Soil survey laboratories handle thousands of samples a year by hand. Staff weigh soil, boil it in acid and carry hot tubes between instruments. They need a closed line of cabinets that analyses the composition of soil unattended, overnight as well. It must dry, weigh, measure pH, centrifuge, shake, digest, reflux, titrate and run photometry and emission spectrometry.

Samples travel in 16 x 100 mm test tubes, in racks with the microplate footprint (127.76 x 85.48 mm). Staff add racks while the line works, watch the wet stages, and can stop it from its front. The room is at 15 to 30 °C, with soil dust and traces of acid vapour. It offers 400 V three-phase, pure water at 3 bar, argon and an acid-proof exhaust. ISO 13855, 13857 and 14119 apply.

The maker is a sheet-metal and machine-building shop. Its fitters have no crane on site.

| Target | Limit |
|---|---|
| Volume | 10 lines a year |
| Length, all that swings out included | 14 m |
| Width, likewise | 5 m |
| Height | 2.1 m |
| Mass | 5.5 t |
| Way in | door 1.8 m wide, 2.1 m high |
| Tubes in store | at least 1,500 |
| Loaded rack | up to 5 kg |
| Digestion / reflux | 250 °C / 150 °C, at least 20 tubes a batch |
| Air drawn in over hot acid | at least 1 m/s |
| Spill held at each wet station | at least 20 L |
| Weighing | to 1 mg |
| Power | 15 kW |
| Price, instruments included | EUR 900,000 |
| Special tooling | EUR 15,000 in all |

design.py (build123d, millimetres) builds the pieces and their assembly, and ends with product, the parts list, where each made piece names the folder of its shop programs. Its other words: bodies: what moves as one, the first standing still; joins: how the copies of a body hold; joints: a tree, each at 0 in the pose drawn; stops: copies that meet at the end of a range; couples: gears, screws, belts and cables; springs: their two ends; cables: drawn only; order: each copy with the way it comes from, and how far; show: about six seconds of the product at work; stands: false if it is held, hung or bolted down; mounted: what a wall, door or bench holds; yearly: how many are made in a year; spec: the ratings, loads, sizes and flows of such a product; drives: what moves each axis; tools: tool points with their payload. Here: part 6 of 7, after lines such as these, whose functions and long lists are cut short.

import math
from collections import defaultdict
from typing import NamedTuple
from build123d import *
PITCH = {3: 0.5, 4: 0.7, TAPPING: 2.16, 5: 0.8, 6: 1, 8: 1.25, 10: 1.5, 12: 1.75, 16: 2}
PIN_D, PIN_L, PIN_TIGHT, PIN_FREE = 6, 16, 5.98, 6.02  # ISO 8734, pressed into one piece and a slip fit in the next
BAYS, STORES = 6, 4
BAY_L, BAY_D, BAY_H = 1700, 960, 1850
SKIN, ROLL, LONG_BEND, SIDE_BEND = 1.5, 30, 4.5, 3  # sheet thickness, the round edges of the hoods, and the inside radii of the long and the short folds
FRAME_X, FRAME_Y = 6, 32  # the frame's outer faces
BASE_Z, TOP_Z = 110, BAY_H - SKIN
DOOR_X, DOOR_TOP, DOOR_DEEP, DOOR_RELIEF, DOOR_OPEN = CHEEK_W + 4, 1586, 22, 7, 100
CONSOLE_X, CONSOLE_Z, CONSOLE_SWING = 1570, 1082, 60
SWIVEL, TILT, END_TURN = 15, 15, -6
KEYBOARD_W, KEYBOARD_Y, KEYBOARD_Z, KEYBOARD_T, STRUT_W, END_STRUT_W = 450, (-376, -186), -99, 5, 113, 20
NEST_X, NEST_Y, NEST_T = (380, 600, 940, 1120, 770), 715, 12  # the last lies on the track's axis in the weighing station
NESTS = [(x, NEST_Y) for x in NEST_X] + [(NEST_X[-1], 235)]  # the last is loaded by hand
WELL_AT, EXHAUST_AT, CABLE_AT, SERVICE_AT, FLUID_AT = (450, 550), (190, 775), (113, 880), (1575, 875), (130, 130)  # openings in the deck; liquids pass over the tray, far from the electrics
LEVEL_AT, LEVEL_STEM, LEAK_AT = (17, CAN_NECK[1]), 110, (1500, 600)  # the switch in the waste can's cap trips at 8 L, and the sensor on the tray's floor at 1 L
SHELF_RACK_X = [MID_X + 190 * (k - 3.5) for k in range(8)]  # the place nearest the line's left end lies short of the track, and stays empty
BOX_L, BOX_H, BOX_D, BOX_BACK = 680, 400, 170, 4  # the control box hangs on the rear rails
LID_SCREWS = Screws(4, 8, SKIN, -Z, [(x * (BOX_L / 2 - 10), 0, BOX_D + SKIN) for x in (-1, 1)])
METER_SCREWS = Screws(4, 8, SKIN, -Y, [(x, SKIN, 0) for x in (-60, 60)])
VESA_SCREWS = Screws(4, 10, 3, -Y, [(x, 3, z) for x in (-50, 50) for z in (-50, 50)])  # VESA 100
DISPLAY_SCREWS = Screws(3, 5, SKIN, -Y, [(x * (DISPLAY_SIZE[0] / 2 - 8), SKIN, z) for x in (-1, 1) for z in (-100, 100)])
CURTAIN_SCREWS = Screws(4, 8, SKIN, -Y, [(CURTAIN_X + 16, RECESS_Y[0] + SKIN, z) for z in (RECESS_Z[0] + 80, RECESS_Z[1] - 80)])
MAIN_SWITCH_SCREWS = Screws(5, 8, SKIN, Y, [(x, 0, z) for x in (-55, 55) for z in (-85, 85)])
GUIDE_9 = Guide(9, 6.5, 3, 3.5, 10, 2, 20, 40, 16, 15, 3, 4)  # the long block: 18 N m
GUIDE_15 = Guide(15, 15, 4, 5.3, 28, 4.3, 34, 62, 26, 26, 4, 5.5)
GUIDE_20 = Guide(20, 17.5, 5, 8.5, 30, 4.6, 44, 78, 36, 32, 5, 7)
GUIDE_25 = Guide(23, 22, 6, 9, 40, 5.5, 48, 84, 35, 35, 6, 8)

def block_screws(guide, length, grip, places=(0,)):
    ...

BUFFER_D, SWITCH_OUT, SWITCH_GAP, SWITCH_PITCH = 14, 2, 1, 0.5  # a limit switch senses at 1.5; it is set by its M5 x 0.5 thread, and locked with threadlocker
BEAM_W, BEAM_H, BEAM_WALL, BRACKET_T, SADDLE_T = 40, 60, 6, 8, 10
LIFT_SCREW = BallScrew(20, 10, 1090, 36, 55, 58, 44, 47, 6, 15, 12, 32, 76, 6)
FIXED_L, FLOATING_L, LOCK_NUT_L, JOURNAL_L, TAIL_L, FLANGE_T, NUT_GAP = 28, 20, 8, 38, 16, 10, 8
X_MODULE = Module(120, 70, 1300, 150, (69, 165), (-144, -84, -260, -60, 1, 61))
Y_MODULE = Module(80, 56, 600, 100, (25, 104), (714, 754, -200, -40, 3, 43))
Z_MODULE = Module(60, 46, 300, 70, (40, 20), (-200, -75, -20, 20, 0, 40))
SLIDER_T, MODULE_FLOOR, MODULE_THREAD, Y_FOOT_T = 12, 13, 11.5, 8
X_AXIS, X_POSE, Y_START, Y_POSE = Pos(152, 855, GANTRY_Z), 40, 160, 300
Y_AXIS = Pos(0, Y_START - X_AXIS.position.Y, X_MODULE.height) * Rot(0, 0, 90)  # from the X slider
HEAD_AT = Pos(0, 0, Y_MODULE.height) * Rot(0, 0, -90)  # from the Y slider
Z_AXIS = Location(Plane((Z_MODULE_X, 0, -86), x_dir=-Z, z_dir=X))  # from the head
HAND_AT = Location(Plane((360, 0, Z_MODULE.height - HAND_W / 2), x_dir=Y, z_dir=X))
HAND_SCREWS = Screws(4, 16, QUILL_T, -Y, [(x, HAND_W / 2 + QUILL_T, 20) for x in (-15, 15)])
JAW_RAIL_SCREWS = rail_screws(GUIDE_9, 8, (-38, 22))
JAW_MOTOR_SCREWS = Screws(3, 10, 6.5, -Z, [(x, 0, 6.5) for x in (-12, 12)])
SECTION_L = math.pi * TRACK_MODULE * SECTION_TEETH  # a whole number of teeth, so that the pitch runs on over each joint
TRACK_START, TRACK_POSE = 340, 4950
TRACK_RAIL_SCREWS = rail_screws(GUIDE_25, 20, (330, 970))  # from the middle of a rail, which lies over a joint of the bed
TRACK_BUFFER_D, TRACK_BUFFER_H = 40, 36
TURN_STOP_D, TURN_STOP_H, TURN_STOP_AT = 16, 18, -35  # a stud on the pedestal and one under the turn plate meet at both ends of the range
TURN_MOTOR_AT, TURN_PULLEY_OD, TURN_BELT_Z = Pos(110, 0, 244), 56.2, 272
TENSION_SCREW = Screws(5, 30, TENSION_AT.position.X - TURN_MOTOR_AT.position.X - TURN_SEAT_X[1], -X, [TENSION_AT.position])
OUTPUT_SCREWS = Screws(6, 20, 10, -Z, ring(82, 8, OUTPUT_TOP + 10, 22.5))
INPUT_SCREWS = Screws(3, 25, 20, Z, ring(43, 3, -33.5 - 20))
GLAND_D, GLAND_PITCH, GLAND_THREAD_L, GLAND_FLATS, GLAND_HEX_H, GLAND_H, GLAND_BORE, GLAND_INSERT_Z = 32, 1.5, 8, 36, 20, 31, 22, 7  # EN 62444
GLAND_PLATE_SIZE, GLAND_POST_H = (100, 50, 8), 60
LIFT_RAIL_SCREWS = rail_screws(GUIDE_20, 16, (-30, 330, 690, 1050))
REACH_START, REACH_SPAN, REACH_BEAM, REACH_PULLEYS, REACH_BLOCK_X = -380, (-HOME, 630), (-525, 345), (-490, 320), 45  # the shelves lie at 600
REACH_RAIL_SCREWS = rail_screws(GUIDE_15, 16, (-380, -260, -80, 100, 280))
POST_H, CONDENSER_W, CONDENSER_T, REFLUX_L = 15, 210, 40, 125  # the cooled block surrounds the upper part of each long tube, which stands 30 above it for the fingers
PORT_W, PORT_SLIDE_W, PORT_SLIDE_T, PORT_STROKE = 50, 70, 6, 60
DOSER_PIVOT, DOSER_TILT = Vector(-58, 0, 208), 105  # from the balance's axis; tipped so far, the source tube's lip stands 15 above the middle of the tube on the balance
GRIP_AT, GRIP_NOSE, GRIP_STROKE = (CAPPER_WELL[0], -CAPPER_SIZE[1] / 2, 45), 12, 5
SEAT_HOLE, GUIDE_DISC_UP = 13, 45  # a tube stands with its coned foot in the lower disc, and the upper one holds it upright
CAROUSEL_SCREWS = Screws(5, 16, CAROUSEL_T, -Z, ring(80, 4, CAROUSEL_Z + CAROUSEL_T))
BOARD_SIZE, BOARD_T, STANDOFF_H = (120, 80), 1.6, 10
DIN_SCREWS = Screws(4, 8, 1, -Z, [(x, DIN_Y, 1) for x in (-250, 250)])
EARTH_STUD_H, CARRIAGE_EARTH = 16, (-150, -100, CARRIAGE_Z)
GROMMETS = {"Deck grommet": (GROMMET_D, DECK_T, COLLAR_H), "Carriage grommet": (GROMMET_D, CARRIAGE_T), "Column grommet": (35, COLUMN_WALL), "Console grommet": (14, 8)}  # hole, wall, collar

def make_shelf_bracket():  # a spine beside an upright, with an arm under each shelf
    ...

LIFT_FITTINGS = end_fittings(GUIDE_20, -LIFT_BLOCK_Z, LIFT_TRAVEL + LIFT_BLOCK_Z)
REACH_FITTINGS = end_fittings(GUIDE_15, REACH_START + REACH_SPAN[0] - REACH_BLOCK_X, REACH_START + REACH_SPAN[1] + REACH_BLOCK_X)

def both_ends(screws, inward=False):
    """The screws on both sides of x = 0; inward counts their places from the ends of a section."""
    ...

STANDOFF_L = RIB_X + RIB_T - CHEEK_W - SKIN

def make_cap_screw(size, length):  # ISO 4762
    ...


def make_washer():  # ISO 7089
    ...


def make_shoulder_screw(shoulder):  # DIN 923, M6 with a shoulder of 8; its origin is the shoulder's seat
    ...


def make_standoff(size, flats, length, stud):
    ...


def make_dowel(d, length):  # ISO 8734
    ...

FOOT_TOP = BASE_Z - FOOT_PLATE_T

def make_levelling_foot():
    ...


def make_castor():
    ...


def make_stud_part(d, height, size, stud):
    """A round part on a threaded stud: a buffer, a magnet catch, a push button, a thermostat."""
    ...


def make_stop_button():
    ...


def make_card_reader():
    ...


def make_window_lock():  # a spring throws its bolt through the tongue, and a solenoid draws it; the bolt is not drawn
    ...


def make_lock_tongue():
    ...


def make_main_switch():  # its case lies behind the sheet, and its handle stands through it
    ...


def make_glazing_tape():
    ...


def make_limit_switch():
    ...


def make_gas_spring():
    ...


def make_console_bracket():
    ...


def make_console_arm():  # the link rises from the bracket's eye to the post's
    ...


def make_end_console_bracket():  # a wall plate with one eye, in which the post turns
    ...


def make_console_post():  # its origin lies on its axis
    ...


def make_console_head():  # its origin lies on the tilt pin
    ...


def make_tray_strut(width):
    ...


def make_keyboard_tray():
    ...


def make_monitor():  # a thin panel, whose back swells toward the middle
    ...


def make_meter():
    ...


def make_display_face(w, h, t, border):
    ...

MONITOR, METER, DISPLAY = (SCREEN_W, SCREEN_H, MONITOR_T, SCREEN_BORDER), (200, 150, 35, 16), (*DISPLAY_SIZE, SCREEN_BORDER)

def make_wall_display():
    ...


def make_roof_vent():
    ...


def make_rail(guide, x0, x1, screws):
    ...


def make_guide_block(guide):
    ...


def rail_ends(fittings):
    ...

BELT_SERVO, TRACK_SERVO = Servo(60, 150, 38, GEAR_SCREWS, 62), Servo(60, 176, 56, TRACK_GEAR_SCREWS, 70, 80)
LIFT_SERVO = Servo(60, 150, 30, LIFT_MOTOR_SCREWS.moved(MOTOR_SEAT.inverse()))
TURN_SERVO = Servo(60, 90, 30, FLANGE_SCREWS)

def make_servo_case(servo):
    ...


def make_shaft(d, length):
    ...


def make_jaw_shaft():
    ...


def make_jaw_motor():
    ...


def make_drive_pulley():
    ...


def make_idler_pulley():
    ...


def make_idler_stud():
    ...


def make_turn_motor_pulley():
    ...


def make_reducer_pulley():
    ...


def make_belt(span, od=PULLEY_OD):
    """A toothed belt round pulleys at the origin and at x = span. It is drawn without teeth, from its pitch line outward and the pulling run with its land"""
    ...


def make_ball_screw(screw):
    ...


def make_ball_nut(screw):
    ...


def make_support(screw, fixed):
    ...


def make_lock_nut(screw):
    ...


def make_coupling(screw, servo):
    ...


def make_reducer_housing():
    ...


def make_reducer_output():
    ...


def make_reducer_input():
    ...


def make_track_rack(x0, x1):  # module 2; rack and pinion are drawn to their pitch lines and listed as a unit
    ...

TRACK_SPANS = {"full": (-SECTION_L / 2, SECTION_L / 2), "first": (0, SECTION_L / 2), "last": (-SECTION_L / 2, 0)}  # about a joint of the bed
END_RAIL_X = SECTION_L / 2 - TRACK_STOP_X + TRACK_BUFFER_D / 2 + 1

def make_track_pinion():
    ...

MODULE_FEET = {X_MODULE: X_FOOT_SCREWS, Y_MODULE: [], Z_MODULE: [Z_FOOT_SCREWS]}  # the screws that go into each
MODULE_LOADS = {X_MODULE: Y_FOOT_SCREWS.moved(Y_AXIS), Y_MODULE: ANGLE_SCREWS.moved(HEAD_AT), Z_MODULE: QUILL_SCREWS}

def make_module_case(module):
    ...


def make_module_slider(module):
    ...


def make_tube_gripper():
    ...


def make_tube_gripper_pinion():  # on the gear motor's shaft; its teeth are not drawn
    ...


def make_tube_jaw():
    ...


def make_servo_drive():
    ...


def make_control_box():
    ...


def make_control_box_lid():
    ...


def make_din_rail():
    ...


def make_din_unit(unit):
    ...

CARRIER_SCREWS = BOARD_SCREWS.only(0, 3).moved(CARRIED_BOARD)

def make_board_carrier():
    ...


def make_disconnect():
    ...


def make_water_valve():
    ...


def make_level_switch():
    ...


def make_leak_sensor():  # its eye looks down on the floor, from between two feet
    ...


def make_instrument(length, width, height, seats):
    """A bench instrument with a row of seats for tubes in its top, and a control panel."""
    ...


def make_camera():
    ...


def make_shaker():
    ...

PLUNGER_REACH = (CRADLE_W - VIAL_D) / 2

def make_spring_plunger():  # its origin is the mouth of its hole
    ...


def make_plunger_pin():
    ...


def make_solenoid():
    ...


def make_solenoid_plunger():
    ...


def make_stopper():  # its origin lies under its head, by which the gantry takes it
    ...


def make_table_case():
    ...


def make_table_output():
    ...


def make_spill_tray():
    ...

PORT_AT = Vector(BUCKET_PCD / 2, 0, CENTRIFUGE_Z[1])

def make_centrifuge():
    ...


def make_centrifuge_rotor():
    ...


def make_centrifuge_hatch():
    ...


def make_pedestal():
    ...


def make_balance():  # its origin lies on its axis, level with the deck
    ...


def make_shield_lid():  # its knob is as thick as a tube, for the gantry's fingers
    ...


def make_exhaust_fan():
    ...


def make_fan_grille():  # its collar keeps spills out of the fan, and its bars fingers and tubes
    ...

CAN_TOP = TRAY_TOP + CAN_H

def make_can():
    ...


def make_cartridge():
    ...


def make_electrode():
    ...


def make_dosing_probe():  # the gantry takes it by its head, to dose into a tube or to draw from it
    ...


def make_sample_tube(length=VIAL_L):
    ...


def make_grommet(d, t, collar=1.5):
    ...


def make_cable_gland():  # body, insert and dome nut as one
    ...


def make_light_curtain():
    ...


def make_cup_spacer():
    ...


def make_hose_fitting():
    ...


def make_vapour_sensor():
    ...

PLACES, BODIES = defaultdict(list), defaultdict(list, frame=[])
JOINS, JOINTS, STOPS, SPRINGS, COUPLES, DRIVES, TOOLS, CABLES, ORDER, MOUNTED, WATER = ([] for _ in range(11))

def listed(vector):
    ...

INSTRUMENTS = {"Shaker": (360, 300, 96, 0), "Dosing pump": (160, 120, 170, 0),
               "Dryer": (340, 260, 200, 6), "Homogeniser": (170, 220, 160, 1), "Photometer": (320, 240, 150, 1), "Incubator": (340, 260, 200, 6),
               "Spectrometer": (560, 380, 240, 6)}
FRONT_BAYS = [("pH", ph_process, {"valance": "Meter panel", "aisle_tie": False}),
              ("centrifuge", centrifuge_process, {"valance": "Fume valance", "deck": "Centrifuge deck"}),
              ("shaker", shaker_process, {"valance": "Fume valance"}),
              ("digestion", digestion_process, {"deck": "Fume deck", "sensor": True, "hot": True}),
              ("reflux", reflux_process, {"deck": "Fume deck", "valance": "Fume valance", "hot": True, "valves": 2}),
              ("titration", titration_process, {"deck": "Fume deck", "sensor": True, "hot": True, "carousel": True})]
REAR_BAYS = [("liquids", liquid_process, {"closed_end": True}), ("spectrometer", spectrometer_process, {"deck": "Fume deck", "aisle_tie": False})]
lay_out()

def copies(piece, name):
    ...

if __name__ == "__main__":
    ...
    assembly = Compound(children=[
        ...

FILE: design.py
        *copies(make_dowel(PIN_D, PIN_L), "Locating dowel"),  # Locating dowel
        *copies(make_shoulder_screw(6), "Pivot screw"),  # Pivot screw
        *copies(make_shoulder_screw(8), "Long pivot screw"),  # Long pivot screw
        *copies(make_standoff(6, 12, STANDOFF_L, 8), "Strut standoff"),  # Strut standoff
        *copies(make_standoff(3, 5.5, STANDOFF_H, 4), "Board standoff"),  # Board standoff
        *copies(make_standoff(6, 10, POST_H, 8), "Condenser post"),  # Condenser post
        *copies(make_standoff(6, 10, GUIDE_DISC_UP, 8), "Carousel post"),  # Carousel post
        *copies(make_standoff(6, 10, GLAND_POST_H, 8), "Gland post"),  # Gland post
        *copies(make_levelling_foot(), "Levelling foot"),  # Levelling foot
        *copies(make_castor(), "Castor"),  # Castor
        *copies(make_stud_part(16, FRAME_Y - SKIN, 5, 8), "Magnet catch"),  # Magnet catch
        *copies(make_window_lock(), "Window lock"),  # Window lock
        *copies(make_lock_tongue(), "Lock tongue"),  # Lock tongue
        *copies(make_glazing_tape(), "Glazing tape"),  # Glazing tape
        *copies(make_spill_tray(), "Spill tray"),  # Spill tray
        *copies(make_roof_vent(), "Roof vent"),  # Roof vent
        *copies(make_stud_part(20, 5, 16, 25), "Push button"),  # Push button
        *copies(make_stop_button(), "Stop button"),  # Stop button
        *copies(make_card_reader(), "Card reader"),  # Card reader
        *copies(make_stud_part(BUFFER_D, 24, 5, 5), "Buffer"),  # Buffer
        *copies(make_stud_part(TRACK_BUFFER_D, TRACK_BUFFER_H, 8, 8), "Track buffer"),  # Track buffer
        *copies(make_stud_part(TURN_STOP_D, TURN_STOP_H, 8, 8), "Turn buffer"),  # Turn buffer
        *copies(make_limit_switch(), "Limit switch"),  # Limit switch
        *copies(make_gas_spring(), "Gas spring"),  # Gas spring
        *copies(make_console_bracket(), "Console bracket"),  # Console bracket
        *copies(make_console_arm(), "Console arm"),  # Console arm
        *copies(make_console_post(), "Console post"),  # Console post
        *copies(make_console_head(), "Console head"),  # Console head
        *copies(make_tray_strut(STRUT_W), "Console strut"),  # Console strut
        *copies(make_keyboard_tray(), "Console tray"),  # Console tray
        *copies(make_end_console_bracket(), "End console bracket"),  # End console bracket
        *copies(make_console_post(), "End console post"),  # End console post
        *copies(make_console_head(), "End console head"),  # End console head
        *copies(make_tray_strut(END_STRUT_W), "End console strut"),  # End console strut
        *copies(make_keyboard_tray(), "End console tray"),  # End console tray
        *copies(make_monitor(), "Monitor"),  # Monitor
        *copies(make_display_face(*MONITOR), "Monitor screen"),  # Monitor screen
        *copies(make_wall_display(), "Wall display"),  # Wall display
        *copies(make_display_face(*DISPLAY), "Wall display screen"),  # Wall display screen
        *copies(make_meter(), "pH meter"),  # pH meter
        *copies(make_display_face(*METER), "pH meter screen"),  # pH meter screen
        *copies(make_rail(GUIDE_15, *rail_ends(REACH_FITTINGS), REACH_RAIL_SCREWS), "Reach rail"),  # Reach rail
        *copies(make_rail(GUIDE_9, -44, 32, JAW_RAIL_SCREWS), "Jaw rail"),  # Jaw rail
        *copies(make_rail(GUIDE_20, *rail_ends(LIFT_FITTINGS), LIFT_RAIL_SCREWS), "Lift rail"),  # Lift rail
        *copies(make_rail(GUIDE_25, *TRACK_SPANS["full"], both_ends(TRACK_RAIL_SCREWS)), "Track rail"),  # Track rail
        *copies(make_rail(GUIDE_25, END_RAIL_X, SECTION_L / 2, TRACK_RAIL_SCREWS), "Track end rail"),  # Track end rail
        *copies(make_guide_block(GUIDE_9), "Block 9"),  # Block 9
        *copies(make_guide_block(GUIDE_15), "Block 15"),  # Block 15
        *copies(make_guide_block(GUIDE_20), "Block 20"),  # Block 20
        *copies(make_guide_block(GUIDE_25), "Block 25"),  # Block 25
        *copies(make_servo_case(BELT_SERVO), "Belt servo"),  # Belt servo
        *copies(make_shaft(BELT_SERVO.shaft, BELT_SERVO.shaft_l), "Belt servo shaft"),  # Belt servo shaft
        *copies(make_servo_case(TRACK_SERVO), "Track servo"),  # Track servo
        *copies(make_shaft(TRACK_SERVO.shaft, TRACK_SERVO.shaft_l), "Track servo shaft"),  # Track servo shaft
        *copies(make_servo_case(LIFT_SERVO), "Lift servo"),  # Lift servo
        *copies(make_shaft(LIFT_SERVO.shaft, LIFT_SERVO.shaft_l), "Lift servo shaft"),  # Lift servo shaft
        *copies(make_servo_case(TURN_SERVO), "Turn servo"),  # Turn servo
        *copies(make_shaft(TURN_SERVO.shaft, TURN_SERVO.shaft_l), "Turn servo shaft"),  # Turn servo shaft
        *copies(make_jaw_motor(), "Jaw motor"),  # Jaw motor
        *copies(make_jaw_shaft(), "Jaw motor shaft"),  # Jaw motor shaft
        *copies(make_jaw_motor(), "Doser motor"),  # Doser motor
        *copies(make_jaw_shaft(), "Doser motor shaft"),  # Doser motor shaft
        *copies(make_drive_pulley(), "Drive pulley"),  # Drive pulley
        *copies(make_idler_pulley(), "Idler pulley"),  # Idler pulley
        *copies(make_idler_stud(), "Idler stud"),  # Idler stud
        *copies(make_turn_motor_pulley(), "Turn motor pulley"),  # Turn motor pulley
        *copies(make_reducer_pulley(), "Reducer pulley"),  # Reducer pulley
        *copies(make_belt(REACH_PULLEYS[1] - REACH_PULLEYS[0]), "Reach belt"),  # Reach belt
        *copies(make_belt(TURN_MOTOR_AT.position.X, TURN_PULLEY_OD), "Turn belt"),  # Turn belt
        *copies(make_ball_screw(LIFT_SCREW), "Lift ball screw"),  # Lift ball screw
        *copies(make_ball_nut(LIFT_SCREW), "Lift ball nut"),  # Lift ball nut

        *copies(make_support(LIFT_SCREW, True), "Lift fixed support"),  # Lift fixed support
        *copies(make_support(LIFT_SCREW, False), "Lift floating support"),  # Lift floating support
        *copies(make_lock_nut(LIFT_SCREW), "Lift lock nut"),  # Lift lock nut
        *copies(make_coupling(LIFT_SCREW, LIFT_SERVO), "Lift coupling"),  # Lift coupling
        *copies(make_reducer_housing(), "Reducer housing"),  # Reducer housing
        *copies(make_reducer_output(), "Reducer output"),  # Reducer output
        *copies(make_reducer_input(), "Reducer input"),  # Reducer input
        *copies(make_track_rack(*TRACK_SPANS["full"]), "Full track rack"),  # Full track rack
        *copies(make_track_rack(*TRACK_SPANS["first"]), "First track rack"),  # First track rack
        *copies(make_track_rack(*TRACK_SPANS["last"]), "Last track rack"),  # Last track rack
        *copies(make_track_pinion(), "Track pinion"),  # Track pinion
        *copies(make_module_case(X_MODULE), "X module"),  # X module
        *copies(make_module_slider(X_MODULE), "X slider"),  # X slider
        *copies(make_module_case(Y_MODULE), "Y module"),  # Y module
        *copies(make_module_slider(Y_MODULE), "Y slider"),  # Y slider
        *copies(make_module_case(Z_MODULE), "Z module"),  # Z module
        *copies(make_module_slider(Z_MODULE), "Z slider"),  # Z slider
        *copies(make_tube_gripper(), "Tube gripper"),  # Tube gripper
        *copies(make_tube_gripper_pinion(), "Tube gripper pinion"),  # Tube gripper pinion
        *copies(make_tube_jaw(), "Tube gripper jaw"),  # Tube gripper jaw
        *copies(make_servo_drive(), "Servo drive"),  # Servo drive
        *copies(make_control_box(), "Control box"),  # Control box
        *copies(make_control_box_lid(), "Control box lid"),  # Control box lid
        *copies(make_din_rail(), "DIN rail"),  # DIN rail
        *copies(make_board_carrier(), "Board carrier"),  # Board carrier
        *copies(make_din_unit("Gantry drive"), "Gantry drive"),  # Gantry drive
        *copies(make_din_unit("Stepper drive"), "Stepper drive"),  # Stepper drive
        *copies(make_din_unit("Computer"), "Computer"),  # Computer
        *copies(make_din_unit("Power supply"), "Power supply"),  # Power supply
        *copies(make_din_unit("Safety relay"), "Safety relay"),  # Safety relay
        *copies(make_disconnect(), "Disconnect"),  # Disconnect
        *copies(make_main_switch(), "Main switch"),  # Main switch
        *copies(make_din_unit("Branch breakers"), "Branch breakers"),  # Branch breakers
        *copies(make_din_unit("Heater relay"), "Heater relay"),  # Heater relay
        *copies(make_water_valve(), "Water valve"),  # Water valve
        *copies(make_level_switch(), "Level switch"),  # Level switch
        *copies(make_leak_sensor(), "Leak sensor"),  # Leak sensor
        *copies(make_instrument(*INSTRUMENTS["Dosing pump"]), "Dosing pump"),  # Dosing pump
        *copies(make_instrument(*INSTRUMENTS["Dryer"]), "Dryer"),  # Dryer
        *copies(make_instrument(*INSTRUMENTS["Homogeniser"]), "Homogeniser"),  # Homogeniser
        *copies(make_instrument(*INSTRUMENTS["Photometer"]), "Photometer"),  # Photometer
        *copies(make_instrument(*INSTRUMENTS["Incubator"]), "Incubator"),  # Incubator
        *copies(make_instrument(*INSTRUMENTS["Spectrometer"]), "Spectrometer"),  # Spectrometer
        *copies(make_shaker(), "Shaker"),  # Shaker
        *copies(make_table_case(), "Rotary table"),  # Rotary table
        *copies(make_table_output(), "Rotary table output"),  # Rotary table output
        *copies(make_centrifuge(), "Centrifuge"),  # Centrifuge
        *copies(make_centrifuge_rotor(), "Centrifuge rotor"),  # Centrifuge rotor
        *copies(make_centrifuge_hatch(), "Centrifuge hatch"),  # Centrifuge hatch
        *copies(make_pedestal(), "Balance pedestal"),  # Balance pedestal
        *copies(make_balance(), "Balance"),  # Balance
        *copies(make_shield_lid(), "Shield lid"),  # Shield lid
        *copies(make_spring_plunger(), "Spring plunger"),  # Spring plunger
        *copies(make_plunger_pin(), "Plunger pin"),  # Plunger pin
        *copies(make_stud_part(16, 12, 4, 6), "Vibrator"),  # Vibrator
        *copies(make_solenoid(), "Tube solenoid"),  # Tube solenoid
        *copies(make_solenoid_plunger(), "Tube solenoid plunger"),  # Tube solenoid plunger
        *copies(make_exhaust_fan(), "Exhaust fan"),  # Exhaust fan
        *copies(make_fan_grille(), "Fan grille"),  # Fan grille
        *copies(make_can(), "Reagent can"),  # Reagent can
        *copies(make_cartridge(), "Cartridge heater"),  # Cartridge heater
        *copies(make_stud_part(10, 14, 6, 10), "Temperature probe"),  # Temperature probe
        *copies(make_stud_part(17, 14, 6, 10), "Thermal cut-out"),  # Thermal cut-out
        *copies(make_hose_fitting(), "Hose fitting"),  # Hose fitting
        *copies(make_electrode(), "pH electrode"),  # pH electrode
        *copies(make_dosing_probe(), "Dosing probe"),  # Dosing probe
        *copies(make_sample_tube(), "Sample tube"),  # Sample tube
        *copies(make_sample_tube(REFLUX_L), "Reflux tube"),  # Reflux tube
        *copies(make_stopper(), "Stopper"),  # Stopper
        *copies(make_vapour_sensor(), "Vapour sensor"),  # Vapour sensor
        *copies(make_stud_part(10, 20, 6, 10), "Colour sensor"),  # Colour sensor
        *copies(make_camera(), "Camera"),  # Camera
        *copies(make_shelf_bracket(), "Shelf bracket"),  # Shelf bracket
        *copies(make_grommet(*GROMMETS["Deck grommet"]), "Deck grommet"),  # Deck grommet
        *copies(make_grommet(*GROMMETS["Carriage grommet"]), "Carriage grommet"),  # Carriage grommet
        *copies(make_grommet(*GROMMETS["Column grommet"]), "Column grommet"),  # Column grommet
        *copies(make_grommet(*GROMMETS["Console grommet"]), "Console grommet"),  # Console grommet
        *copies(make_cable_gland(), "Cable gland"),  # Cable gland
        *copies(make_light_curtain(), "Light curtain"),  # Light curtain
        *copies(make_cup_spacer(), "Cup spacer"),  # Cup spacer
        *copies(make_cartridge(), "PTC heater"),  # PTC heater
        *copies(make_stud_part(12, EARTH_STUD_H, 5, 6), "Earth stud"),  # Earth stud
        *copies(make_cap_screw(3, 5), "Screw M3x5"),  # Screw M3x5
        *copies(make_cap_screw(3, 6), "Screw M3x6"),  # Screw M3x6
        *copies(make_cap_screw(3, 8), "Screw M3x8"),  # Screw M3x8
        *copies(make_cap_screw(3, 10), "Screw M3x10"),  # Screw M3x10
        *copies(make_cap_screw(3, 12), "Screw M3x12"),  # Screw M3x12
        *copies(make_cap_screw(3, 25), "Screw M3x25"),  # Screw M3x25
        *copies(make_cap_screw(4, 8), "Screw M4x8"),  # Screw M4x8
        *copies(make_cap_screw(4, 10), "Screw M4x10"),  # Screw M4x10
        *copies(make_cap_screw(4, 12), "Screw M4x12"),  # Screw M4x12
        *copies(make_cap_screw(4, 16), "Screw M4x16"),  # Screw M4x16
        *copies(make_cap_screw(5, 8), "Screw M5x8"),  # Screw M5x8
        *copies(make_cap_screw(5, 12), "Screw M5x12"),  # Screw M5x12
        *copies(make_cap_screw(5, 16), "Screw M5x16"),  # Screw M5x16
        *copies(make_cap_screw(5, 20), "Screw M5x20"),  # Screw M5x20
        *copies(make_cap_screw(5, 25), "Screw M5x25"),  # Screw M5x25
        *copies(make_cap_screw(6, 12), "Screw M6x12"),  # Screw M6x12
        *copies(make_cap_screw(6, 16), "Screw M6x16"),  # Screw M6x16
        *copies(make_cap_screw(6, 20), "Screw M6x20"),  # Screw M6x20
        *copies(make_cap_screw(6, 25), "Screw M6x25"),  # Screw M6x25
        *copies(make_cap_screw(6, 30), "Screw M6x30"),  # Screw M6x30
        *copies(make_cap_screw(8, 16), "Screw M8x16"),  # Screw M8x16
        *copies(make_cap_screw(8, 20), "Screw M8x20"),  # Screw M8x20
        *copies(make_cap_screw(8, 25), "Screw M8x25"),  # Screw M8x25
        *copies(make_cap_screw(10, 12), "Screw M10x12"),  # Screw M10x12
        *copies(make_cap_screw(TENSION_SCREW.size, TENSION_SCREW.length), "Belt tension screw"),  # Belt tension screw
        *copies(make_washer(), "Washer M5"),  # Washer M5
    ])

WHITE, DARK, CHARCOAL, BLACK, GREEN, GREY = "#eceded paint", "#3b3c3f paint", "#2a2b2d paint", "#17181a paint", "#76bf3f paint", "#55575a paint"
TUBE_STEEL, SHEET_STEEL, STAINLESS, PLATE, SECTION, ACETAL = "mild steel S235", "steel DC01", "stainless steel 304", "aluminium 6061-T6", "aluminium 6063-T6", "acetal (POM)"


def made(folder, material, finish, **more):
    return {"folder": folder, "material": material, "finish": finish, **more}


def bought(name, material, finish, grams, *threads, **more):
    return {"bought": name, "material": material, "finish": finish, "grams": grams, **({"threads": sum(threads, [])} if threads else {}), **more}


def thread(male, d, start, end, pitch=None):
    return [{"male": male, "d": d, "pitch": pitch or PITCH[d], "from": listed(start), "to": listed(end)}]


def stud_thread(d, length, pitch=None):
    return thread(True, d, (0, 0, 0), (0, 0, -length), pitch)


def tapped(screws, depth):
    mouths = [Vector(seat) + screws.way * screws.grip for seat in screws.seats]
    return sum((thread(False, screws.size, mouth, mouth + screws.way * depth) for mouth in mouths), [])


def rail_entry(size, grams, *threads):
    """The gripper's guides reach into the bays' traces of acid, and are stainless."""
    grade, material = ("stainless, ", "stainless steel 420") if size < 15 else ("", "bearing steel")
    return bought(f"profile rail and carriage {size}, {grade}wiped, rail cut to length", material, "ground steel", grams, *threads)


def block_entry(size, guide, grams):
    return rail_entry(size, grams, tapped(block_screws(guide, 0, 0), guide.depth))


SERVOS = {"Belt servo": "AC servo gear motor 230 V 200 W, 0.64 N m, planetary gearbox 5 to 1, absolute encoder",
          "Track servo": "AC servo gear motor 230 V 400 W, 1.27 N m, planetary gearbox 80, 10 to 1, absolute encoder",
          "Lift servo": "AC servo motor 230 V 400 W, 1.27 N m, with spring brake and absolute encoder",
          "Turn servo": "AC servo motor 230 V 200 W, 0.64 N m, absolute encoder",
          "Jaw motor": "planetary gear motor 32 mm, 24 V 15 W, 1.2 N m, with spring brake and encoder",
          "Doser motor": "planetary gear motor 32 mm, stepper 24 V 10 W, 1.2 N m, with encoder"}
MODULES = {X_MODULE: "belt-driven linear actuator 120, stroke 1300, 100 mm a turn, sealed, with limit switches, buffers and AC servo gear motor 230 V 200 W, 5 to 1, absolute encoder",
           Y_MODULE: "belt-driven linear actuator 80, stroke 600, 100 mm a turn, sealed, with foot, limit switches, buffers and AC servo gear motor 230 V 100 W, 5 to 1, absolute encoder",
           Z_MODULE: "ball screw linear actuator 60, stroke 300, lead 5, sealed, with limit switches, buffers and AC servo motor 230 V 100 W, spring brake, absolute encoder"}


def module_entry(module, grams, *screws):
    return bought(MODULES[module], "aluminium and steel", "aluminium", grams, *[tapped(seats, MODULE_THREAD) for seats in screws])


def servo_entry(name, grams, *threads):
    return bought(SERVOS[name], "aluminium", "black paint", grams, *threads)


def shaft_entry(name, grams):
    return bought(SERVOS[name], "steel C45", "bright steel", grams)


def screw_name(screw):
    return f"ball screw and nut {screw.d} x {screw.lead}, thread {screw.thread} long"


def spindle_entry(screw, grams):
    return bought(screw_name(screw), "bearing steel", "bright steel", grams, thread(True, screw.d, (0, 0, 0), (0, 0, 0.5 - screw.thread), screw.lead),
                  thread(True, screw.journal, (0, 0, FIXED_L), (0, 0, JOURNAL_L), 1))


def ball_nut_entry(screw, grams):
    return bought(screw_name(screw), "bearing steel", "grey steel", grams, thread(False, screw.d, (0, 0, 0), (0, 0, -screw.nut_l), screw.lead))


def lock_nut_entry(screw, grams):
    return bought(f"bearing lock nut M{screw.journal}x1", "steel C45", "blackened steel", grams, thread(False, screw.journal, (0, 0, FIXED_L), (0, 0, FIXED_L + LOCK_NUT_L), 1))


def pivot_entry(shoulder):
    return bought(f"shoulder screw DIN 923 M6, shoulder 8 x {shoulder}", "stainless steel", "bright steel", 4 + shoulder / 2, stud_thread(6, 5))


def post_entry(length, grams):
    return bought(f"hexagon standoff M6 x {length}, male and female", "stainless steel", "bright steel", grams, stud_thread(6, 8), thread(False, 6, (0, 0, length), (0, 0, length - 9)))


def belt_entry(length, form="open, cut to"):
    return bought(f"timing belt round-tooth 5 mm, 15 wide, {form} {length} long", "rubber", "black rubber", round(0.06 * length), flexible=True)


REDUCER = "strain wave reducer size 32, 50 to 1, 76 N m, hollow shaft 36, output with pilot and dowel hole"
RACK_SET = "straight rack and pinion set, module 2, 20 teeth, hardened, pinion with clamp hub"
IDLER = "toothed idler pulley 5 mm, 20 teeth, on ball bearings, with M8 stud"
TABLE = "hollow rotary table 130 with closed-loop stepper motor and home sensor, 24 V 60 W, 10 to 1"
LONG_CONSOLE = "wall arm with link, swivel post, tilt head and keyboard tray, torque hinges with end stops, VESA 100"
SHORT_CONSOLE = "wall mount with swivel post, tilt head and keyboard tray, torque hinges with end stops, VESA 100"
TUBE_GRIPPER = "electric parallel gripper, rack and pinion, stroke 2 x 10, 40 N, 24 V 15 W gear motor with spring brake and encoder"
CENTRIFUGE = "built-in robotic centrifuge 230 V 900 W, 4500 rpm, with indexing swing-out rotor for 8 tubes, motor-driven sliding hatch, sprung motor and unbalance switch"
SOLENOID = "tubular push solenoid 25 x 45, M16x1 nose, stroke 5, 24 V 2 W holding, 30 N, with return spring and rubber tip"
PLUNGER = "spring plunger M6 with acetal pin, 9 N, self-locking"
CONTROL_BOX = "sheet steel control box 680 x 400 x 170, with mounting plate, wall strips and cable slot"
MONITOR_NAME, DISPLAY_NAME, METER_NAME = "monitor 24 inch, 24 V 25 W, VESA 100", "panel-mount monitor 24 inch, 24 V 25 W", "panel pH meter with display, 24 V 5 W"

PIECES = {
    "Post": made("post", TUBE_STEEL, WHITE),
    "Aisle post": made("aisle_post", TUBE_STEEL, WHITE),
    "Mullion": made("mullion", TUBE_STEEL, WHITE),
    "Base rail": made("base_rail", TUBE_STEEL, WHITE),
    "Deck rail": made("deck_rail", TUBE_STEEL, WHITE),
    "Hinge rail": made("hinge_rail", TUBE_STEEL, WHITE),
    "Roof rail": made("roof_rail", TUBE_STEEL, WHITE),
    "Cross rail": made("cross_rail", TUBE_STEEL, WHITE),
    "Gantry bearer": made("gantry_bearer", TUBE_STEEL, WHITE),
    "Store rail": made("store_rail", TUBE_STEEL, WHITE),
    "Foot plate": made("foot_plate", TUBE_STEEL, WHITE),
    "Foot pad": made("foot_pad", TUBE_STEEL, WHITE),
    "Tie pad": made("tie_pad", TUBE_STEEL, WHITE),
    "Hinge lug": made("hinge_lug", TUBE_STEEL, WHITE),
    "Panel hook": made("panel_hook", TUBE_STEEL, WHITE),
    "End rail": made("end_rail", TUBE_STEEL, WHITE),
    "End post": made("end_post", TUBE_STEEL, WHITE),
    "End tie": made("end_tie", TUBE_STEEL, WHITE),
    "Closure tie": made("closure_tie", TUBE_STEEL, WHITE),
    "End bearer": made("end_bearer", TUBE_STEEL, WHITE),
    "Sill bearer": made("sill_bearer", TUBE_STEEL, WHITE),
    "Side liner": made("side_liner", SHEET_STEEL, WHITE),
    "Gable": made("gable", SHEET_STEEL, WHITE),
    "Hatch wall": made("hatch_wall", SHEET_STEEL, WHITE),
    "Return panel": made("return_panel", SHEET_STEEL, WHITE),
    "Hood": made("hood", SHEET_STEEL, WHITE),
    "Store hood": made("store_hood", SHEET_STEEL, WHITE),
    "Aisle corner": made("aisle_corner", "PA12", WHITE),
    "Back panel": made("back_panel", SHEET_STEEL, WHITE),
    "Service panel": made("service_panel", SHEET_STEEL, WHITE),
    "Lower panel": made("lower_panel", SHEET_STEEL, WHITE),
    "Fume valance": made("fume_valance", SHEET_STEEL, WHITE),
    "Meter panel": made("meter_panel", SHEET_STEEL, WHITE),
    "Store liner": made("store_liner", SHEET_STEEL, WHITE),
    "End hood": made("end_hood", SHEET_STEEL, WHITE),
    "Rear end hood": made("rear_end_hood", SHEET_STEEL, WHITE),
    "Closure hood": made("closure_hood", SHEET_STEEL, WHITE),
    "Front closure hood": made("front_closure_hood", SHEET_STEEL, WHITE),
    "Roof rib": made("roof_rib", TUBE_STEEL, WHITE),
    "End hatch wall": made("end_hatch_wall", SHEET_STEEL, WHITE),
    "Closure wall": made("closure_wall", SHEET_STEEL, WHITE),
    "End wall": made("end_wall", SHEET_STEEL, WHITE),
    "Loading wall": made("loading_wall", SHEET_STEEL, WHITE),
    "Wall rib": made("wall_rib", TUBE_STEEL, WHITE),
    "Recess liner": made("recess_liner", SHEET_STEEL, WHITE),
    "Left cheek": made("left_cheek", SHEET_STEEL, DARK),
    "Right cheek": made("right_cheek", SHEET_STEEL, DARK),
    "Window door": made("window_door", SHEET_STEEL, DARK),
    "Band trim": made("band_trim", SHEET_STEEL, DARK),
    "Console pad": made("console_pad", TUBE_STEEL, DARK),
    "Door rib": made("door_rib", TUBE_STEEL, DARK),
    "Lock pad": made("lock_pad", TUBE_STEEL, DARK),
    "Long band": made("long_band", SECTION, GREEN),
    "Upright band": made("upright_band", SECTION, GREEN),
    "Upright": made("upright", TUBE_STEEL, BLACK),
    "Shelf": made("shelf", SHEET_STEEL, GREY),
    "Shelf back": made("shelf_back", SHEET_STEEL, GREY),
    "Shelf lip": made("shelf_lip", TUBE_STEEL, GREY),
    "Window pane": made("window_pane", "PC", "clear"),
    "Block stand": made("block_stand", STAINLESS, "brushed stainless steel"),
    "Fume hood": made("fume_hood", "stainless steel 316", "brushed stainless steel"),
    "Fume canopy": made("fume_canopy", "stainless steel 316", "brushed stainless steel"),
    "Cable trough": made("cable_trough", TUBE_STEEL, GREY),
    "Carriage cover": made("carriage_cover", SHEET_STEEL, WHITE),
    "Mast head": made("mast_head", SHEET_STEEL, BLACK),
    "Deck": made("deck", PLATE, "#d4d6d8 paint"),
    "Fume deck": made("fume_deck", PLATE, "#d4d6d8 paint"),
    "Centrifuge deck": made("centrifuge_deck", PLATE, "#d4d6d8 paint"),
    "Well deck": made("well_deck", PLATE, "#d4d6d8 paint"),
    "Handle": made("handle", PLATE, "aluminium"),
    "Nest": made("nest", PLATE, "aluminium"),
    "Tube finger": made("tube_finger", PLATE, "aluminium"),
    "Motor bracket": made("motor_bracket", PLATE, "aluminium"),
    "Idler bracket": made("idler_bracket", PLATE, "aluminium"),
    "Belt clamp": made("belt_clamp", PLATE, "aluminium"),
    "Belt tab": made("belt_tab", PLATE, "aluminium"),
    "Head bracket": made("head_bracket", PLATE, "aluminium"),
    "Quill": made("quill", PLATE, "aluminium"),
    "Gripper body": made("gripper_body", PLATE, "aluminium"),
    "Fork finger": made("fork_finger", PLATE, "aluminium"),
    "Fork pin": made("fork_pin", "stainless steel 303", "bright steel"),
    "Carriage plate": made("carriage_plate", PLATE, "aluminium"),
    "Pedestal wall": made("pedestal_wall", PLATE, "aluminium"),
    "Pedestal top": made("pedestal_top", PLATE, "aluminium"),
    "Turn motor seat": made("turn_motor_seat", PLATE, "aluminium"),
    "Belt tension bar": made("belt_tension_bar", PLATE, "aluminium"),
    "Turn plate": made("turn_plate", PLATE, "aluminium"),
    "Gusset": made("gusset", PLATE, "aluminium"),
    "Lift motor seat": made("lift_motor_seat", PLATE, "aluminium"),
    "Lift nut block": made("lift_nut_block", TUBE_STEEL, "zinc steel"),
    "Lift plate": made("lift_plate", PLATE, "aluminium"),
    "Reach saddle": made("reach_saddle", PLATE, "aluminium"),
    "Wrist plate": made("wrist_plate", PLATE, "aluminium"),
    "Heating block": made("heating_block", PLATE, "#3d403f paint"),
    "Cooling stand": made("cooling_stand", PLATE, "#3d403f paint"),
    "Condenser": made("condenser", PLATE, "aluminium"),
    "Condenser lid": made("condenser_lid", PLATE, "aluminium"),
    "Carousel disc": made("carousel_disc", PLATE, "aluminium"),
    "Guide disc": made("guide_disc", PLATE, "aluminium"),
    "Cup heater": made("cup_heater", PLATE, "aluminium"),
    "Doser stand": made("doser_stand", PLATE, "aluminium"),
    "Doser cradle": made("doser_cradle", PLATE, "aluminium"),
    "Reach beam": made("reach_beam", SECTION, "aluminium"),
    "Boom": made("boom", SECTION, "aluminium"),
    "Column": made("column", SECTION, "aluminium"),
    "Cable liner": made("cable_liner", ACETAL, "white plastic"),
    "Cable tube": made("cable_tube", SECTION, "aluminium"),
    "Cable tube foot": made("cable_tube_foot", PLATE, "aluminium"),
    "Gland plate": made("gland_plate", PLATE, "aluminium"),
    "Rinse block": made("rinse_block", "PP", "white plastic"),
    "Electrode stand": made("electrode_stand", "PP", "white plastic"),
    "Capper": made("capper", ACETAL, "white plastic"),
    "Sample rack": made("sample_rack", ACETAL, "white plastic"),
    "Jaw pinion": made("jaw_pinion", "brass C360", "brass"),
    "Jaw rack": made("jaw_rack", "stainless steel 303", "bright steel"),
    "Bed beam": made("bed_beam", TUBE_STEEL, GREY),
    "Rail seat": made("rail_seat", TUBE_STEEL, "bright steel"),
    "Sleeper": made("sleeper", TUBE_STEEL, GREY),
    "Splice plate": made("splice_plate", TUBE_STEEL, GREY),
    "IO board": made("io_board", "FR4", "green plastic"),
    "Tapping screw": {"bought": "TAPPING 4.8x13"},
    "Set screw": {"bought": "ISO4026 M3x4"},
    "Dowel": bought("hardened dowel pin 3 m6 x 14", "bearing steel", "ground steel", 0.8),
    "Locating dowel": bought("hardened dowel pin 6 m6 x 16", "bearing steel", "ground steel", 3.5),
    "Pivot screw": pivot_entry(6),
    "Long pivot screw": pivot_entry(8),
    "Strut standoff": bought("hexagon standoff M6 x 20, male and female", "steel", "zinc steel", 18, stud_thread(6, 8), thread(False, 6, (0, 0, STANDOFF_L), (0, 0, STANDOFF_L - 9))),
    "Board standoff": bought("hexagon standoff M3 x 10, male and female", "brass", "brass", 2, stud_thread(3, 4), thread(False, 3, (0, 0, STANDOFF_H), (0, 0, STANDOFF_H - 7))),
    "Condenser post": post_entry(POST_H, 9),
    "Carousel post": post_entry(GUIDE_DISC_UP, 30),
    "Gland post": post_entry(GLAND_POST_H, 40),
    "Levelling foot": bought("levelling foot M16 x 90, steel base 100, with lock nut, 1000 kg", "stainless steel", "bright steel", 620, thread(True, 16, (0, 0, FOOT_TOP), (0, 0, BASE_Z + 20))),
    "Castor": bought("swivel castor 75 x 28, stem M12, 150 kg", "steel and PA6", "blackened steel", 510, thread(True, 12, (0, 0, FOOT_TOP), (0, 0, FOOT_TOP + 20))),
    "Magnet catch": bought("magnetic catch, pot magnet on an M5 stud, 40 N", "steel", "zinc steel", 35, stud_thread(5, 8)),
    "Window lock": bought("guard lock to ISO 14119, spring to lock, 24 V 6 W to release, 1000 N, two channels, with key release", "PBT and steel", "black plastic", 300),
    "Lock tongue": bought("coded actuator tongue for the guard lock", "stainless steel", "bright steel", 22),
    "Glazing tape": bought("acrylic foam glazing tape 18 x 3, adhesive on both sides", "foam", "black rubber", 130),
    "Spill tray": bought("spill tray 1600 x 600 x 40, 35 L", "PP", "grey plastic", 3100),
    "Roof vent": bought("slot vent 190 x 24, with adhesive flange", "ABS", "black plastic", 22),
    "Push button": bought("lit push button 16 mm, M16 body, 24 V", "stainless steel", "grey steel", 22, stud_thread(16, 25, 1)),
    "Stop button": bought("emergency stop button 16 mm, M16 body, 24 V, two contacts", "PA6", "#7a1c18 plastic", 30, stud_thread(16, 25, 1)),
    "Card reader": bought("card reader 5 V 1 W, USB, with adhesive pad", "ABS", "#b9b8b0 plastic", 50),
    "Buffer": bought("end stop buffer 14 x 24, steel core, M5 stud", "steel", "black plastic", 14, stud_thread(5, 5)),
    "Track buffer": bought("end stop buffer 40 x 36, steel core, M8 stud", "steel", "black plastic", 110, stud_thread(8, 8)),
    "Turn buffer": bought("end stop buffer 16 x 18, steel core, M8 stud", "steel", "black plastic", 20, stud_thread(8, 8)),
    "Limit switch": bought("inductive limit switch M5x0.5, range 1.5, 24 V PNP", "stainless steel", "bright steel", 2.5, thread(True, 5, (0, 0, 2), (0, 0, -16), SWITCH_PITCH)),
    "Gas spring": bought("gas spring with eyes 6/15, stroke 150, length 395, 250 N", "mild steel S235", "black paint", 150),
    "Console bracket": bought(LONG_CONSOLE, "aluminium", BLACK, 600),
    "Console arm": bought(LONG_CONSOLE, "aluminium", BLACK, 1300),
    "Console post": bought(LONG_CONSOLE, "aluminium", BLACK, 560),
    "Console head": bought(LONG_CONSOLE, "aluminium", BLACK, 160),
    "Console strut": bought(LONG_CONSOLE, "aluminium", CHARCOAL, 420),
    "Console tray": bought(LONG_CONSOLE, "aluminium", CHARCOAL, 1200),
    "End console bracket": bought(SHORT_CONSOLE, "aluminium", DARK, 1000),
    "End console post": bought(SHORT_CONSOLE, "aluminium", BLACK, 560),
    "End console head": bought(SHORT_CONSOLE, "aluminium", BLACK, 160),
    "End console strut": bought(SHORT_CONSOLE, "aluminium", CHARCOAL, 150),
    "End console tray": bought(SHORT_CONSOLE, "aluminium", CHARCOAL, 1200),
    "Monitor": bought(MONITOR_NAME, "ABS", "#16294a plastic", 2400, tapped(VESA_SCREWS, 9)),
    "Monitor screen": bought(MONITOR_NAME, "glass", "#e8f0fa plastic", 600),
    "Wall display": bought(DISPLAY_NAME, "aluminium", "#16294a paint", 3400, tapped(DISPLAY_SCREWS, 4.5)),
    "Wall display screen": bought(DISPLAY_NAME, "glass", "#e8f0fa plastic", 620),
    "pH meter": bought(METER_NAME, "ABS", "white plastic", 650, tapped(METER_SCREWS, 9)),
    "pH meter screen": bought(METER_NAME, "glass", "#8d9194 plastic", 90),
    "Reach rail": rail_entry(15, 1150),
    "Jaw rail": rail_entry(9, 29),
    "Lift rail": rail_entry(20, 2600),
    "Track rail": rail_entry(25, 6500),
    "Track end rail": rail_entry(25, 3070),
    "Block 9": block_entry(9, GUIDE_9, 26),
    "Block 15": block_entry(15, GUIDE_15, 180),
    "Block 20": block_entry(20, GUIDE_20, 300),
    "Block 25": block_entry(25, GUIDE_25, 510),
    "Belt servo": servo_entry("Belt servo", 1900, tapped(BELT_SERVO.screws, 12)),
    "Belt servo shaft": shaft_entry("Belt servo", 82),
    "Track servo": servo_entry("Track servo", 3400, tapped(TRACK_SERVO.screws, 12)),
    "Track servo shaft": shaft_entry("Track servo", 212),
    "Lift servo": servo_entry("Lift servo", 1700),
    "Lift servo shaft": shaft_entry("Lift servo", 72),
    "Turn servo": servo_entry("Turn servo", 850),
    "Turn servo shaft": shaft_entry("Turn servo", 72),
    "Jaw motor": servo_entry("Jaw motor", 210, tapped(JAW_MOTOR_SCREWS, 6)),
    "Jaw motor shaft": shaft_entry("Jaw motor", 12),
    "Doser motor": servo_entry("Doser motor", 210, tapped(JAW_MOTOR_SCREWS, 6)),
    "Doser motor shaft": shaft_entry("Doser motor", 12),
    "Drive pulley": bought("timing pulley HTD 5M, 20 teeth, 15 mm belt, bore 14, clamp hub", "aluminium", "aluminium", 42),
    "Idler pulley": bought(IDLER, "aluminium", "aluminium", 45),
    "Idler stud": bought(IDLER, "steel", "zinc steel", 30, thread(True, 8, (0, 0, 0), (0, 0, BRACKET_T))),
    "Turn motor pulley": bought("timing pulley HTD 5M, 36 teeth, 15 mm belt, bore 14, clamp hub", "aluminium", "aluminium", 135),
    "Reducer pulley": bought("timing pulley HTD 5M, 36 teeth, 15 mm belt, bore 36, for flange screws", "aluminium", "aluminium", 90),
    "Reach belt": belt_entry(1720),
    "Turn belt": belt_entry(400, "endless,"),
    "Lift ball screw": spindle_entry(LIFT_SCREW, 2750),
    "Lift ball nut": ball_nut_entry(LIFT_SCREW, 420),
    "Lift fixed support": bought("fixed support unit with paired angular contact ball bearings, bore 15", "steel", "blackened steel", 640),
    "Lift floating support": bought("floating support unit with ball bearing, bore 12", "steel", "blackened steel", 420),
    "Lift lock nut": lock_nut_entry(LIFT_SCREW, 18),
    "Lift coupling": bought("disc coupling with clamp hubs, bores 12 and 14", "aluminium", "aluminium", 75),
    "Reducer housing": bought(REDUCER, "alloy steel", "grey steel", 2900),
    "Reducer output": bought(REDUCER, "bearing steel", "bright steel", 1000, tapped(OUTPUT_SCREWS, 12)),
    "Reducer input": bought(REDUCER, "alloy steel", "bright steel", 260, tapped(INPUT_SCREWS, 5.5)),
    "Full track rack": bought(RACK_SET, "steel C45", "grey steel", 6270),
    "First track rack": bought(RACK_SET, "steel C45", "grey steel", 3135),
    "Last track rack": bought(RACK_SET, "steel C45", "grey steel", 3135),
    "Track pinion": bought(RACK_SET, "steel C45", "grey steel", 220),
    "X module": module_entry(X_MODULE, 15500, *MODULE_FEET[X_MODULE]),
    "X slider": module_entry(X_MODULE, 1400, MODULE_LOADS[X_MODULE]),
    "Y module": module_entry(Y_MODULE, 5200, *MODULE_FEET[Y_MODULE]),
    "Y slider": module_entry(Y_MODULE, 520, MODULE_LOADS[Y_MODULE]),
    "Z module": module_entry(Z_MODULE, 2300, *MODULE_FEET[Z_MODULE]),
    "Z slider": module_entry(Z_MODULE, 260, MODULE_LOADS[Z_MODULE]),
    "Tube gripper": bought(TUBE_GRIPPER, "aluminium", "black paint", 330, tapped(HAND_SCREWS, 8)),
    "Tube gripper pinion": bought(TUBE_GRIPPER, "steel", "bright steel", 12),
    "Tube gripper jaw": bought(TUBE_GRIPPER, "stainless steel", "bright steel", 38),
    "Servo drive": bought("servo drive 230 V 400 W, 2.8 A, 8.5 A peak, EtherCAT, motor overload protector, brake output, dynamic brake, safe torque off", "ABS and steel", "#303236 plastic", 900),
    "Control box": bought(CONTROL_BOX, "steel", "light grey paint", 12800, tapped(LID_SCREWS, 12), tapped(DIN_SCREWS, BOX_BACK)),
    "Control box lid": bought("lid of the control box 680 x 400, with a cut-out for the handle", "steel", "light grey paint", 3200),
    "DIN rail": bought("top-hat rail EN 60715, 35 x 7.5, cut to 620", "steel", "zinc steel", 230),
    "Board carrier": bought("circuit board carrier 120 x 80, with a clip for top-hat rail", "PA6", "grey plastic", 70, tapped(CARRIER_SCREWS, 7)),
    "Gantry drive": bought("three-axis servo drive 230 V, 3 x 200 W, 1.6 A, 4.8 A peak, EtherCAT, limit switch inputs, brake output, dynamic brake, safe torque off, with rail clip", "ABS and steel", "#303236 plastic", 1900),
    "Stepper drive": bought("two-axis closed-loop stepper drive 24 V 4 A, EtherCAT, home input, with rail clip", "ABS and steel", "#303236 plastic", 280),
    "Computer": bought("industrial computer 24 V 30 W, with rail clip", "ABS and steel", "aluminium", 1500),
    "Power supply": bought("enclosed power supply 230 V to 24 V 10 A, with rail clip", "ABS and steel", "aluminium", 900),
    "Safety relay": bought("programmable safety relay 24 V, two channels, stop category 1, guard lock output, four-pole contactor 25 A, with rail clip", "ABS and steel", "yellow plastic", 450),
    "Disconnect": bought("load-break circuit breaker 400 V 25 A with 30 mA residual current trip, 10 A fuse, earth terminal, extension shaft and padlockable handle, with rail clip", "ABS and steel", "grey plastic", 650),
    "Main switch": bought("enclosed main switch 400 V 63 A, four poles, red and yellow padlockable handle, two cable glands", "PC and steel", "#b3261e plastic", 1200, tapped(MAIN_SWITCH_SCREWS, 10)),
    "Branch breakers": bought("row of miniature circuit breakers: four C10 for 230 V, one C6 for 24 V, with rail clip", "PA6", "grey plastic", 600),
    "Heater relay": bought("three-zone temperature controller 24 V with Pt100 inputs, RS-485, limit contact and solid state relays 230 V 10 A, with rail clip", "ABS and steel", "black plastic", 220),
    "Water valve": bought("solenoid valve 2/2, normally closed, 24 V 2.5 W, 8 mm push-in ports, with flow regulator 0.1 to 2 L/min", "PP and stainless steel", "black plastic", 130),
    "Level switch": bought("optical level switch 24 V PNP, on while dry, M10x1, PFA stem 110", "PTFE", "white plastic", 20, stud_thread(10, 10, 1)),
    "Leak sensor": bought("optical leak sensor 24 V PNP, on while dry, in a free-standing PVC holder", "PVC", "white plastic", 25),
    "Dosing pump": bought("syringe dosing pump 24 V 30 W with valve head", "steel and ABS", "light grey paint", 2600),
    "Dryer": bought("sample dryer 230 V 800 W with thermostat and thermal fuse", "steel and ABS", "light grey paint", 14000),
    "Homogeniser": bought("tube homogeniser 230 V 250 W, which shakes the sample in its own tube", "steel and ABS", "light grey paint", 12000),
    "Photometer": bought("photometer 230 V 40 W", "steel and ABS", "light grey paint", 7000),
    "Incubator": bought("incubator 230 V 300 W with thermostat and thermal fuse", "steel and ABS", "light grey paint", 11000),
    "Spectrometer": bought("benchtop emission spectrometer 230 V 1500 W", "steel and ABS", "light grey paint", 60000),
    "Shaker": bought("orbital shaker 230 V 60 W with tube platform", "steel", "light grey paint", 15500),
    "Rotary table": bought(TABLE, "aluminium", "black paint", 2600),
    "Rotary table output": bought(TABLE, "steel", "bright steel", 900, tapped(CAROUSEL_SCREWS, 12)),
    "Centrifuge": bought(CENTRIFUGE, "steel", "light grey paint", 36000),
    "Centrifuge rotor": bought(CENTRIFUGE, "aluminium", "aluminium", 1900),
    "Centrifuge hatch": bought(CENTRIFUGE, "stainless steel", "bright steel", 230),
    "Balance pedestal": bought("granite weighing pedestal", "granite", "dark grey paint", 59000),

    "Balance": bought("weigh module 220 g x 0.1 mg with draught shield, 24 V 5 W", "stainless steel", "bright steel", 3200),
    "Shield lid": bought("draught shield lid 70, with knob", "glass", "clear", 50),
    "Spring plunger": bought(PLUNGER, "stainless steel", "bright steel", 2, thread(True, 6, (0, 0, 8), (0, 0, 1.5 - PLUNGER_REACH))),
    "Plunger pin": bought(PLUNGER, ACETAL, "white plastic", 0.07),
    "Vibrator": bought("miniature vibration motor 24 V 0.3 W, M4 stud", "stainless steel", "bright steel", 12, stud_thread(4, 6)),
    "Tube solenoid": bought(SOLENOID, "steel", "zinc steel", 130, stud_thread(16, GRIP_NOSE, 1)),
    "Tube solenoid plunger": bought(SOLENOID, "steel", "bright steel", 26),
    "Exhaust fan": bought("acid-proof duct fan 160 with 125 spigot, 230 V 45 W", "PP", "grey plastic", 1100),
    "Fan grille": bought("duct grille 150 with sealed collar 20, slots 6", "PP", "grey plastic", 45),
    "Reagent can": bought("can 10 L with ported screw cap", "HDPE", "white plastic", 480, thread(False, 10, (*LEVEL_AT, CAN_TOP), (*LEVEL_AT, CAN_TOP - 12), 1)),
    "Cartridge heater": bought("cartridge heater 10 x 80, M12 fitting, 230 V 400 W", "stainless steel", "bright steel", 55, stud_thread(12, 12)),
    "Temperature probe": bought("screw-in temperature probe Pt100, M6", "stainless steel", "bright steel", 12, stud_thread(6, 10)),
    "Thermal cut-out": bought("thermal cut-out 260 C, 250 V 16 A, M6 stud", "ceramic", "white plastic", 12, stud_thread(6, 10)),
    "Hose fitting": bought("push-in fitting M10x1 for 8 mm tube", "stainless steel", "bright steel", 14, stud_thread(10, 8, 1)),
    "pH electrode": bought("pH electrode 12 x 120", "glass", "blue plastic", 45),
    "Dosing probe": bought("dosing probe 12 x 150 with PTFE tip", "PTFE", "white plastic", 38),
    "Sample tube": bought("test tube 16 x 100", "glass", "clear", 10, prop=True),
    "Reflux tube": bought("test tube 16 x 125", "glass", "clear", 13, prop=True),
    "Stopper": bought("grip stopper for test tubes of 16", "LDPE", "blue plastic", 2, prop=True),
    "Vapour sensor": bought("vapour sensor 24 V with adhesive pad", "ABS", "#3a3a3a plastic", 45),
    "Colour sensor": bought("fibre-optic colour sensor M6, 24 V, for 150 C", "stainless steel", "bright steel", 14, stud_thread(6, 10)),
    "Camera": bought("code-reading camera 24 V 3 W with light", "aluminium", "black paint", 90),
    "Shelf bracket": made("shelf_bracket", SHEET_STEEL, GREY),
    "Deck grommet": bought("cable grommet for a hole of 44 in a wall of 12, with a collar of 20", "rubber", "black rubber", 16),
    "Carriage grommet": bought("cable grommet for a hole of 44 in a wall of 20", "rubber", "black rubber", 9),
    "Column grommet": bought("cable grommet for a hole of 35 in a wall of 8", "rubber", "black rubber", 4),
    "Console grommet": bought("cable grommet for a hole of 14 in a wall of 8", "rubber", "black rubber", 1.5),
    "Cable gland": bought("brass cable gland M32 x 1.5, with slit rubber insert for six cables: three of 6, one of 4 and two of 3", "brass", "nickel-plated", 135, stud_thread(GLAND_D, GLAND_THREAD_L, GLAND_PITCH)),
    "Light curtain": bought("safety light curtain 930, 14 mm resolution, 24 V, sender or receiver", "aluminium", "aluminium", 900, tapped(CURTAIN_SCREWS, 9)),
    "Cup spacer": bought("steatite spacer 30 x 6.6 x 5", "ceramic", "white plastic", 9),
    "PTC heater": bought("self-limiting PTC cartridge heater 10 x 80, M12 fitting, 230 V 100 W, 120 C", "stainless steel", "bright steel", 55, stud_thread(12, 12)),
    "Earth stud": bought("earth stud M5 with ring lug, toothed washer and nut", "brass", "brass", 12, stud_thread(5, 6)),
    "Screw M3x5": {"bought": "ISO4762 M3x5"},
    "Screw M3x6": {"bought": "ISO4762 M3x6"},
    "Screw M3x8": {"bought": "ISO4762 M3x8"},
    "Screw M3x10": {"bought": "ISO4762 M3x10"},
    "Screw M3x12": {"bought": "ISO4762 M3x12"},
    "Screw M3x25": {"bought": "ISO4762 M3x25"},
    "Screw M4x8": {"bought": "ISO4762 M4x8"},
    "Screw M4x10": {"bought": "ISO4762 M4x10"},
    "Screw M4x12": {"bought": "ISO4762 M4x12"},
    "Screw M4x16": {"bought": "ISO4762 M4x16"},
    "Screw M5x8": {"bought": "ISO4762 M5x8"},
    "Screw M5x12": {"bought": "ISO4762 M5x12"},
    "Screw M5x16": {"bought": "ISO4762 M5x16"},
    "Screw M5x20": {"bought": "ISO4762 M5x20"},
    "Screw M5x25": {"bought": "ISO4762 M5x25"},
    "Screw M6x12": {"bought": "ISO4762 M6x12"},
    "Screw M6x16": {"bought": "ISO4762 M6x16"},
    "Screw M6x20": {"bought": "ISO4762 M6x20"},
    "Screw M6x25": {"bought": "ISO4762 M6x25"},
    "Screw M6x30": {"bought": "ISO4762 M6x30"},
    "Screw M8x16": {"bought": "ISO4762 M8x16"},
    "Screw M8x20": {"bought": "ISO4762 M8x20"},
    "Screw M8x25": {"bought": "ISO4762 M8x25"},
    "Screw M10x12": {"bought": "ISO4762 M10x12"},
    "Belt tension screw": {"bought": "ISO4762 M5x30"},
    "Washer M5": {"bought": "ISO7089 M5"},
}

GANTRIES = ["weighing"] + [name for name, _, _ in FRONT_BAYS + REAR_BAYS]


def each(**moves):
    return {f"{name} {axis}": value for name in GANTRIES for axis, value in moves.items()}


def over(name, x, y):
    """The moves that bring a gantry's fingers over a place on its deck."""
    hand = X_AXIS * Pos(X_POSE, 0, 0) * Y_AXIS * Pos(Y_POSE, 0, 0) * HEAD_AT * Z_AXIS * HAND_AT
    return {f"{name} x": round(x - hand.position.X), f"{name} y": round(y - hand.position.Y)}


PICKS = {name: NESTS[0] for name in GANTRIES} | {"weighing": NESTS[-1], "centrifuge": NESTS[2], "titration": NESTS[2]}
SHOW = [{"move": {"track": STORES * BAY_L - SHELF_RACK_X[2] - TRACK_POSE, **each(jaw=5), **{joint: way for name, nest in PICKS.items() for joint, way in over(name, *nest).items()}}, "seconds": 1.2},
        {"move": {"reach": 600, **each(z=225)}, "seconds": 1.2},
        {"move": {"lift": 15, **each(jaw=2.6)}, "seconds": 0.4},
        {"move": {"reach": 0, **each(z=0)}, "seconds": 1.2},
        {"move": {"track": NEST_X[1] - TRACK_POSE, "turn": 180, "lift": -155, "titration carousel": 180, "weighing carousel": 180, "centrifuge rotor": 180, **each(x=1160, y=-200),
                  **over("centrifuge", WELL_AT[0] + PORT_AT.X, WELL_AT[1])}, "seconds": 3},
        {"move": {"reach": 525, "weighing doser": DOSER_TILT, "centrifuge z": 245}, "seconds": 1.2},
        {"move": {"lift": -176, "centrifuge jaw": 5, "centrifuge z": 0}, "seconds": 1},
        {"move": {"robot jaw": 15, "centrifuge hatch": PORT_STROKE, "pH console": -CONSOLE_SWING, "pH console tilt": TILT}, "seconds": 1},
        {"move": {"centrifuge window": DOOR_OPEN}, "seconds": 1}]

product = {
    "name": "Unattended composition analysis line",
    "yearly": 10,
    "pieces": PIECES,
    "bodies": {body: [] if body == "frame" else names for body, names in BODIES.items()},
    "joins": JOINS,  # every screw on a moving body goes in with medium threadlocker, which is not listed
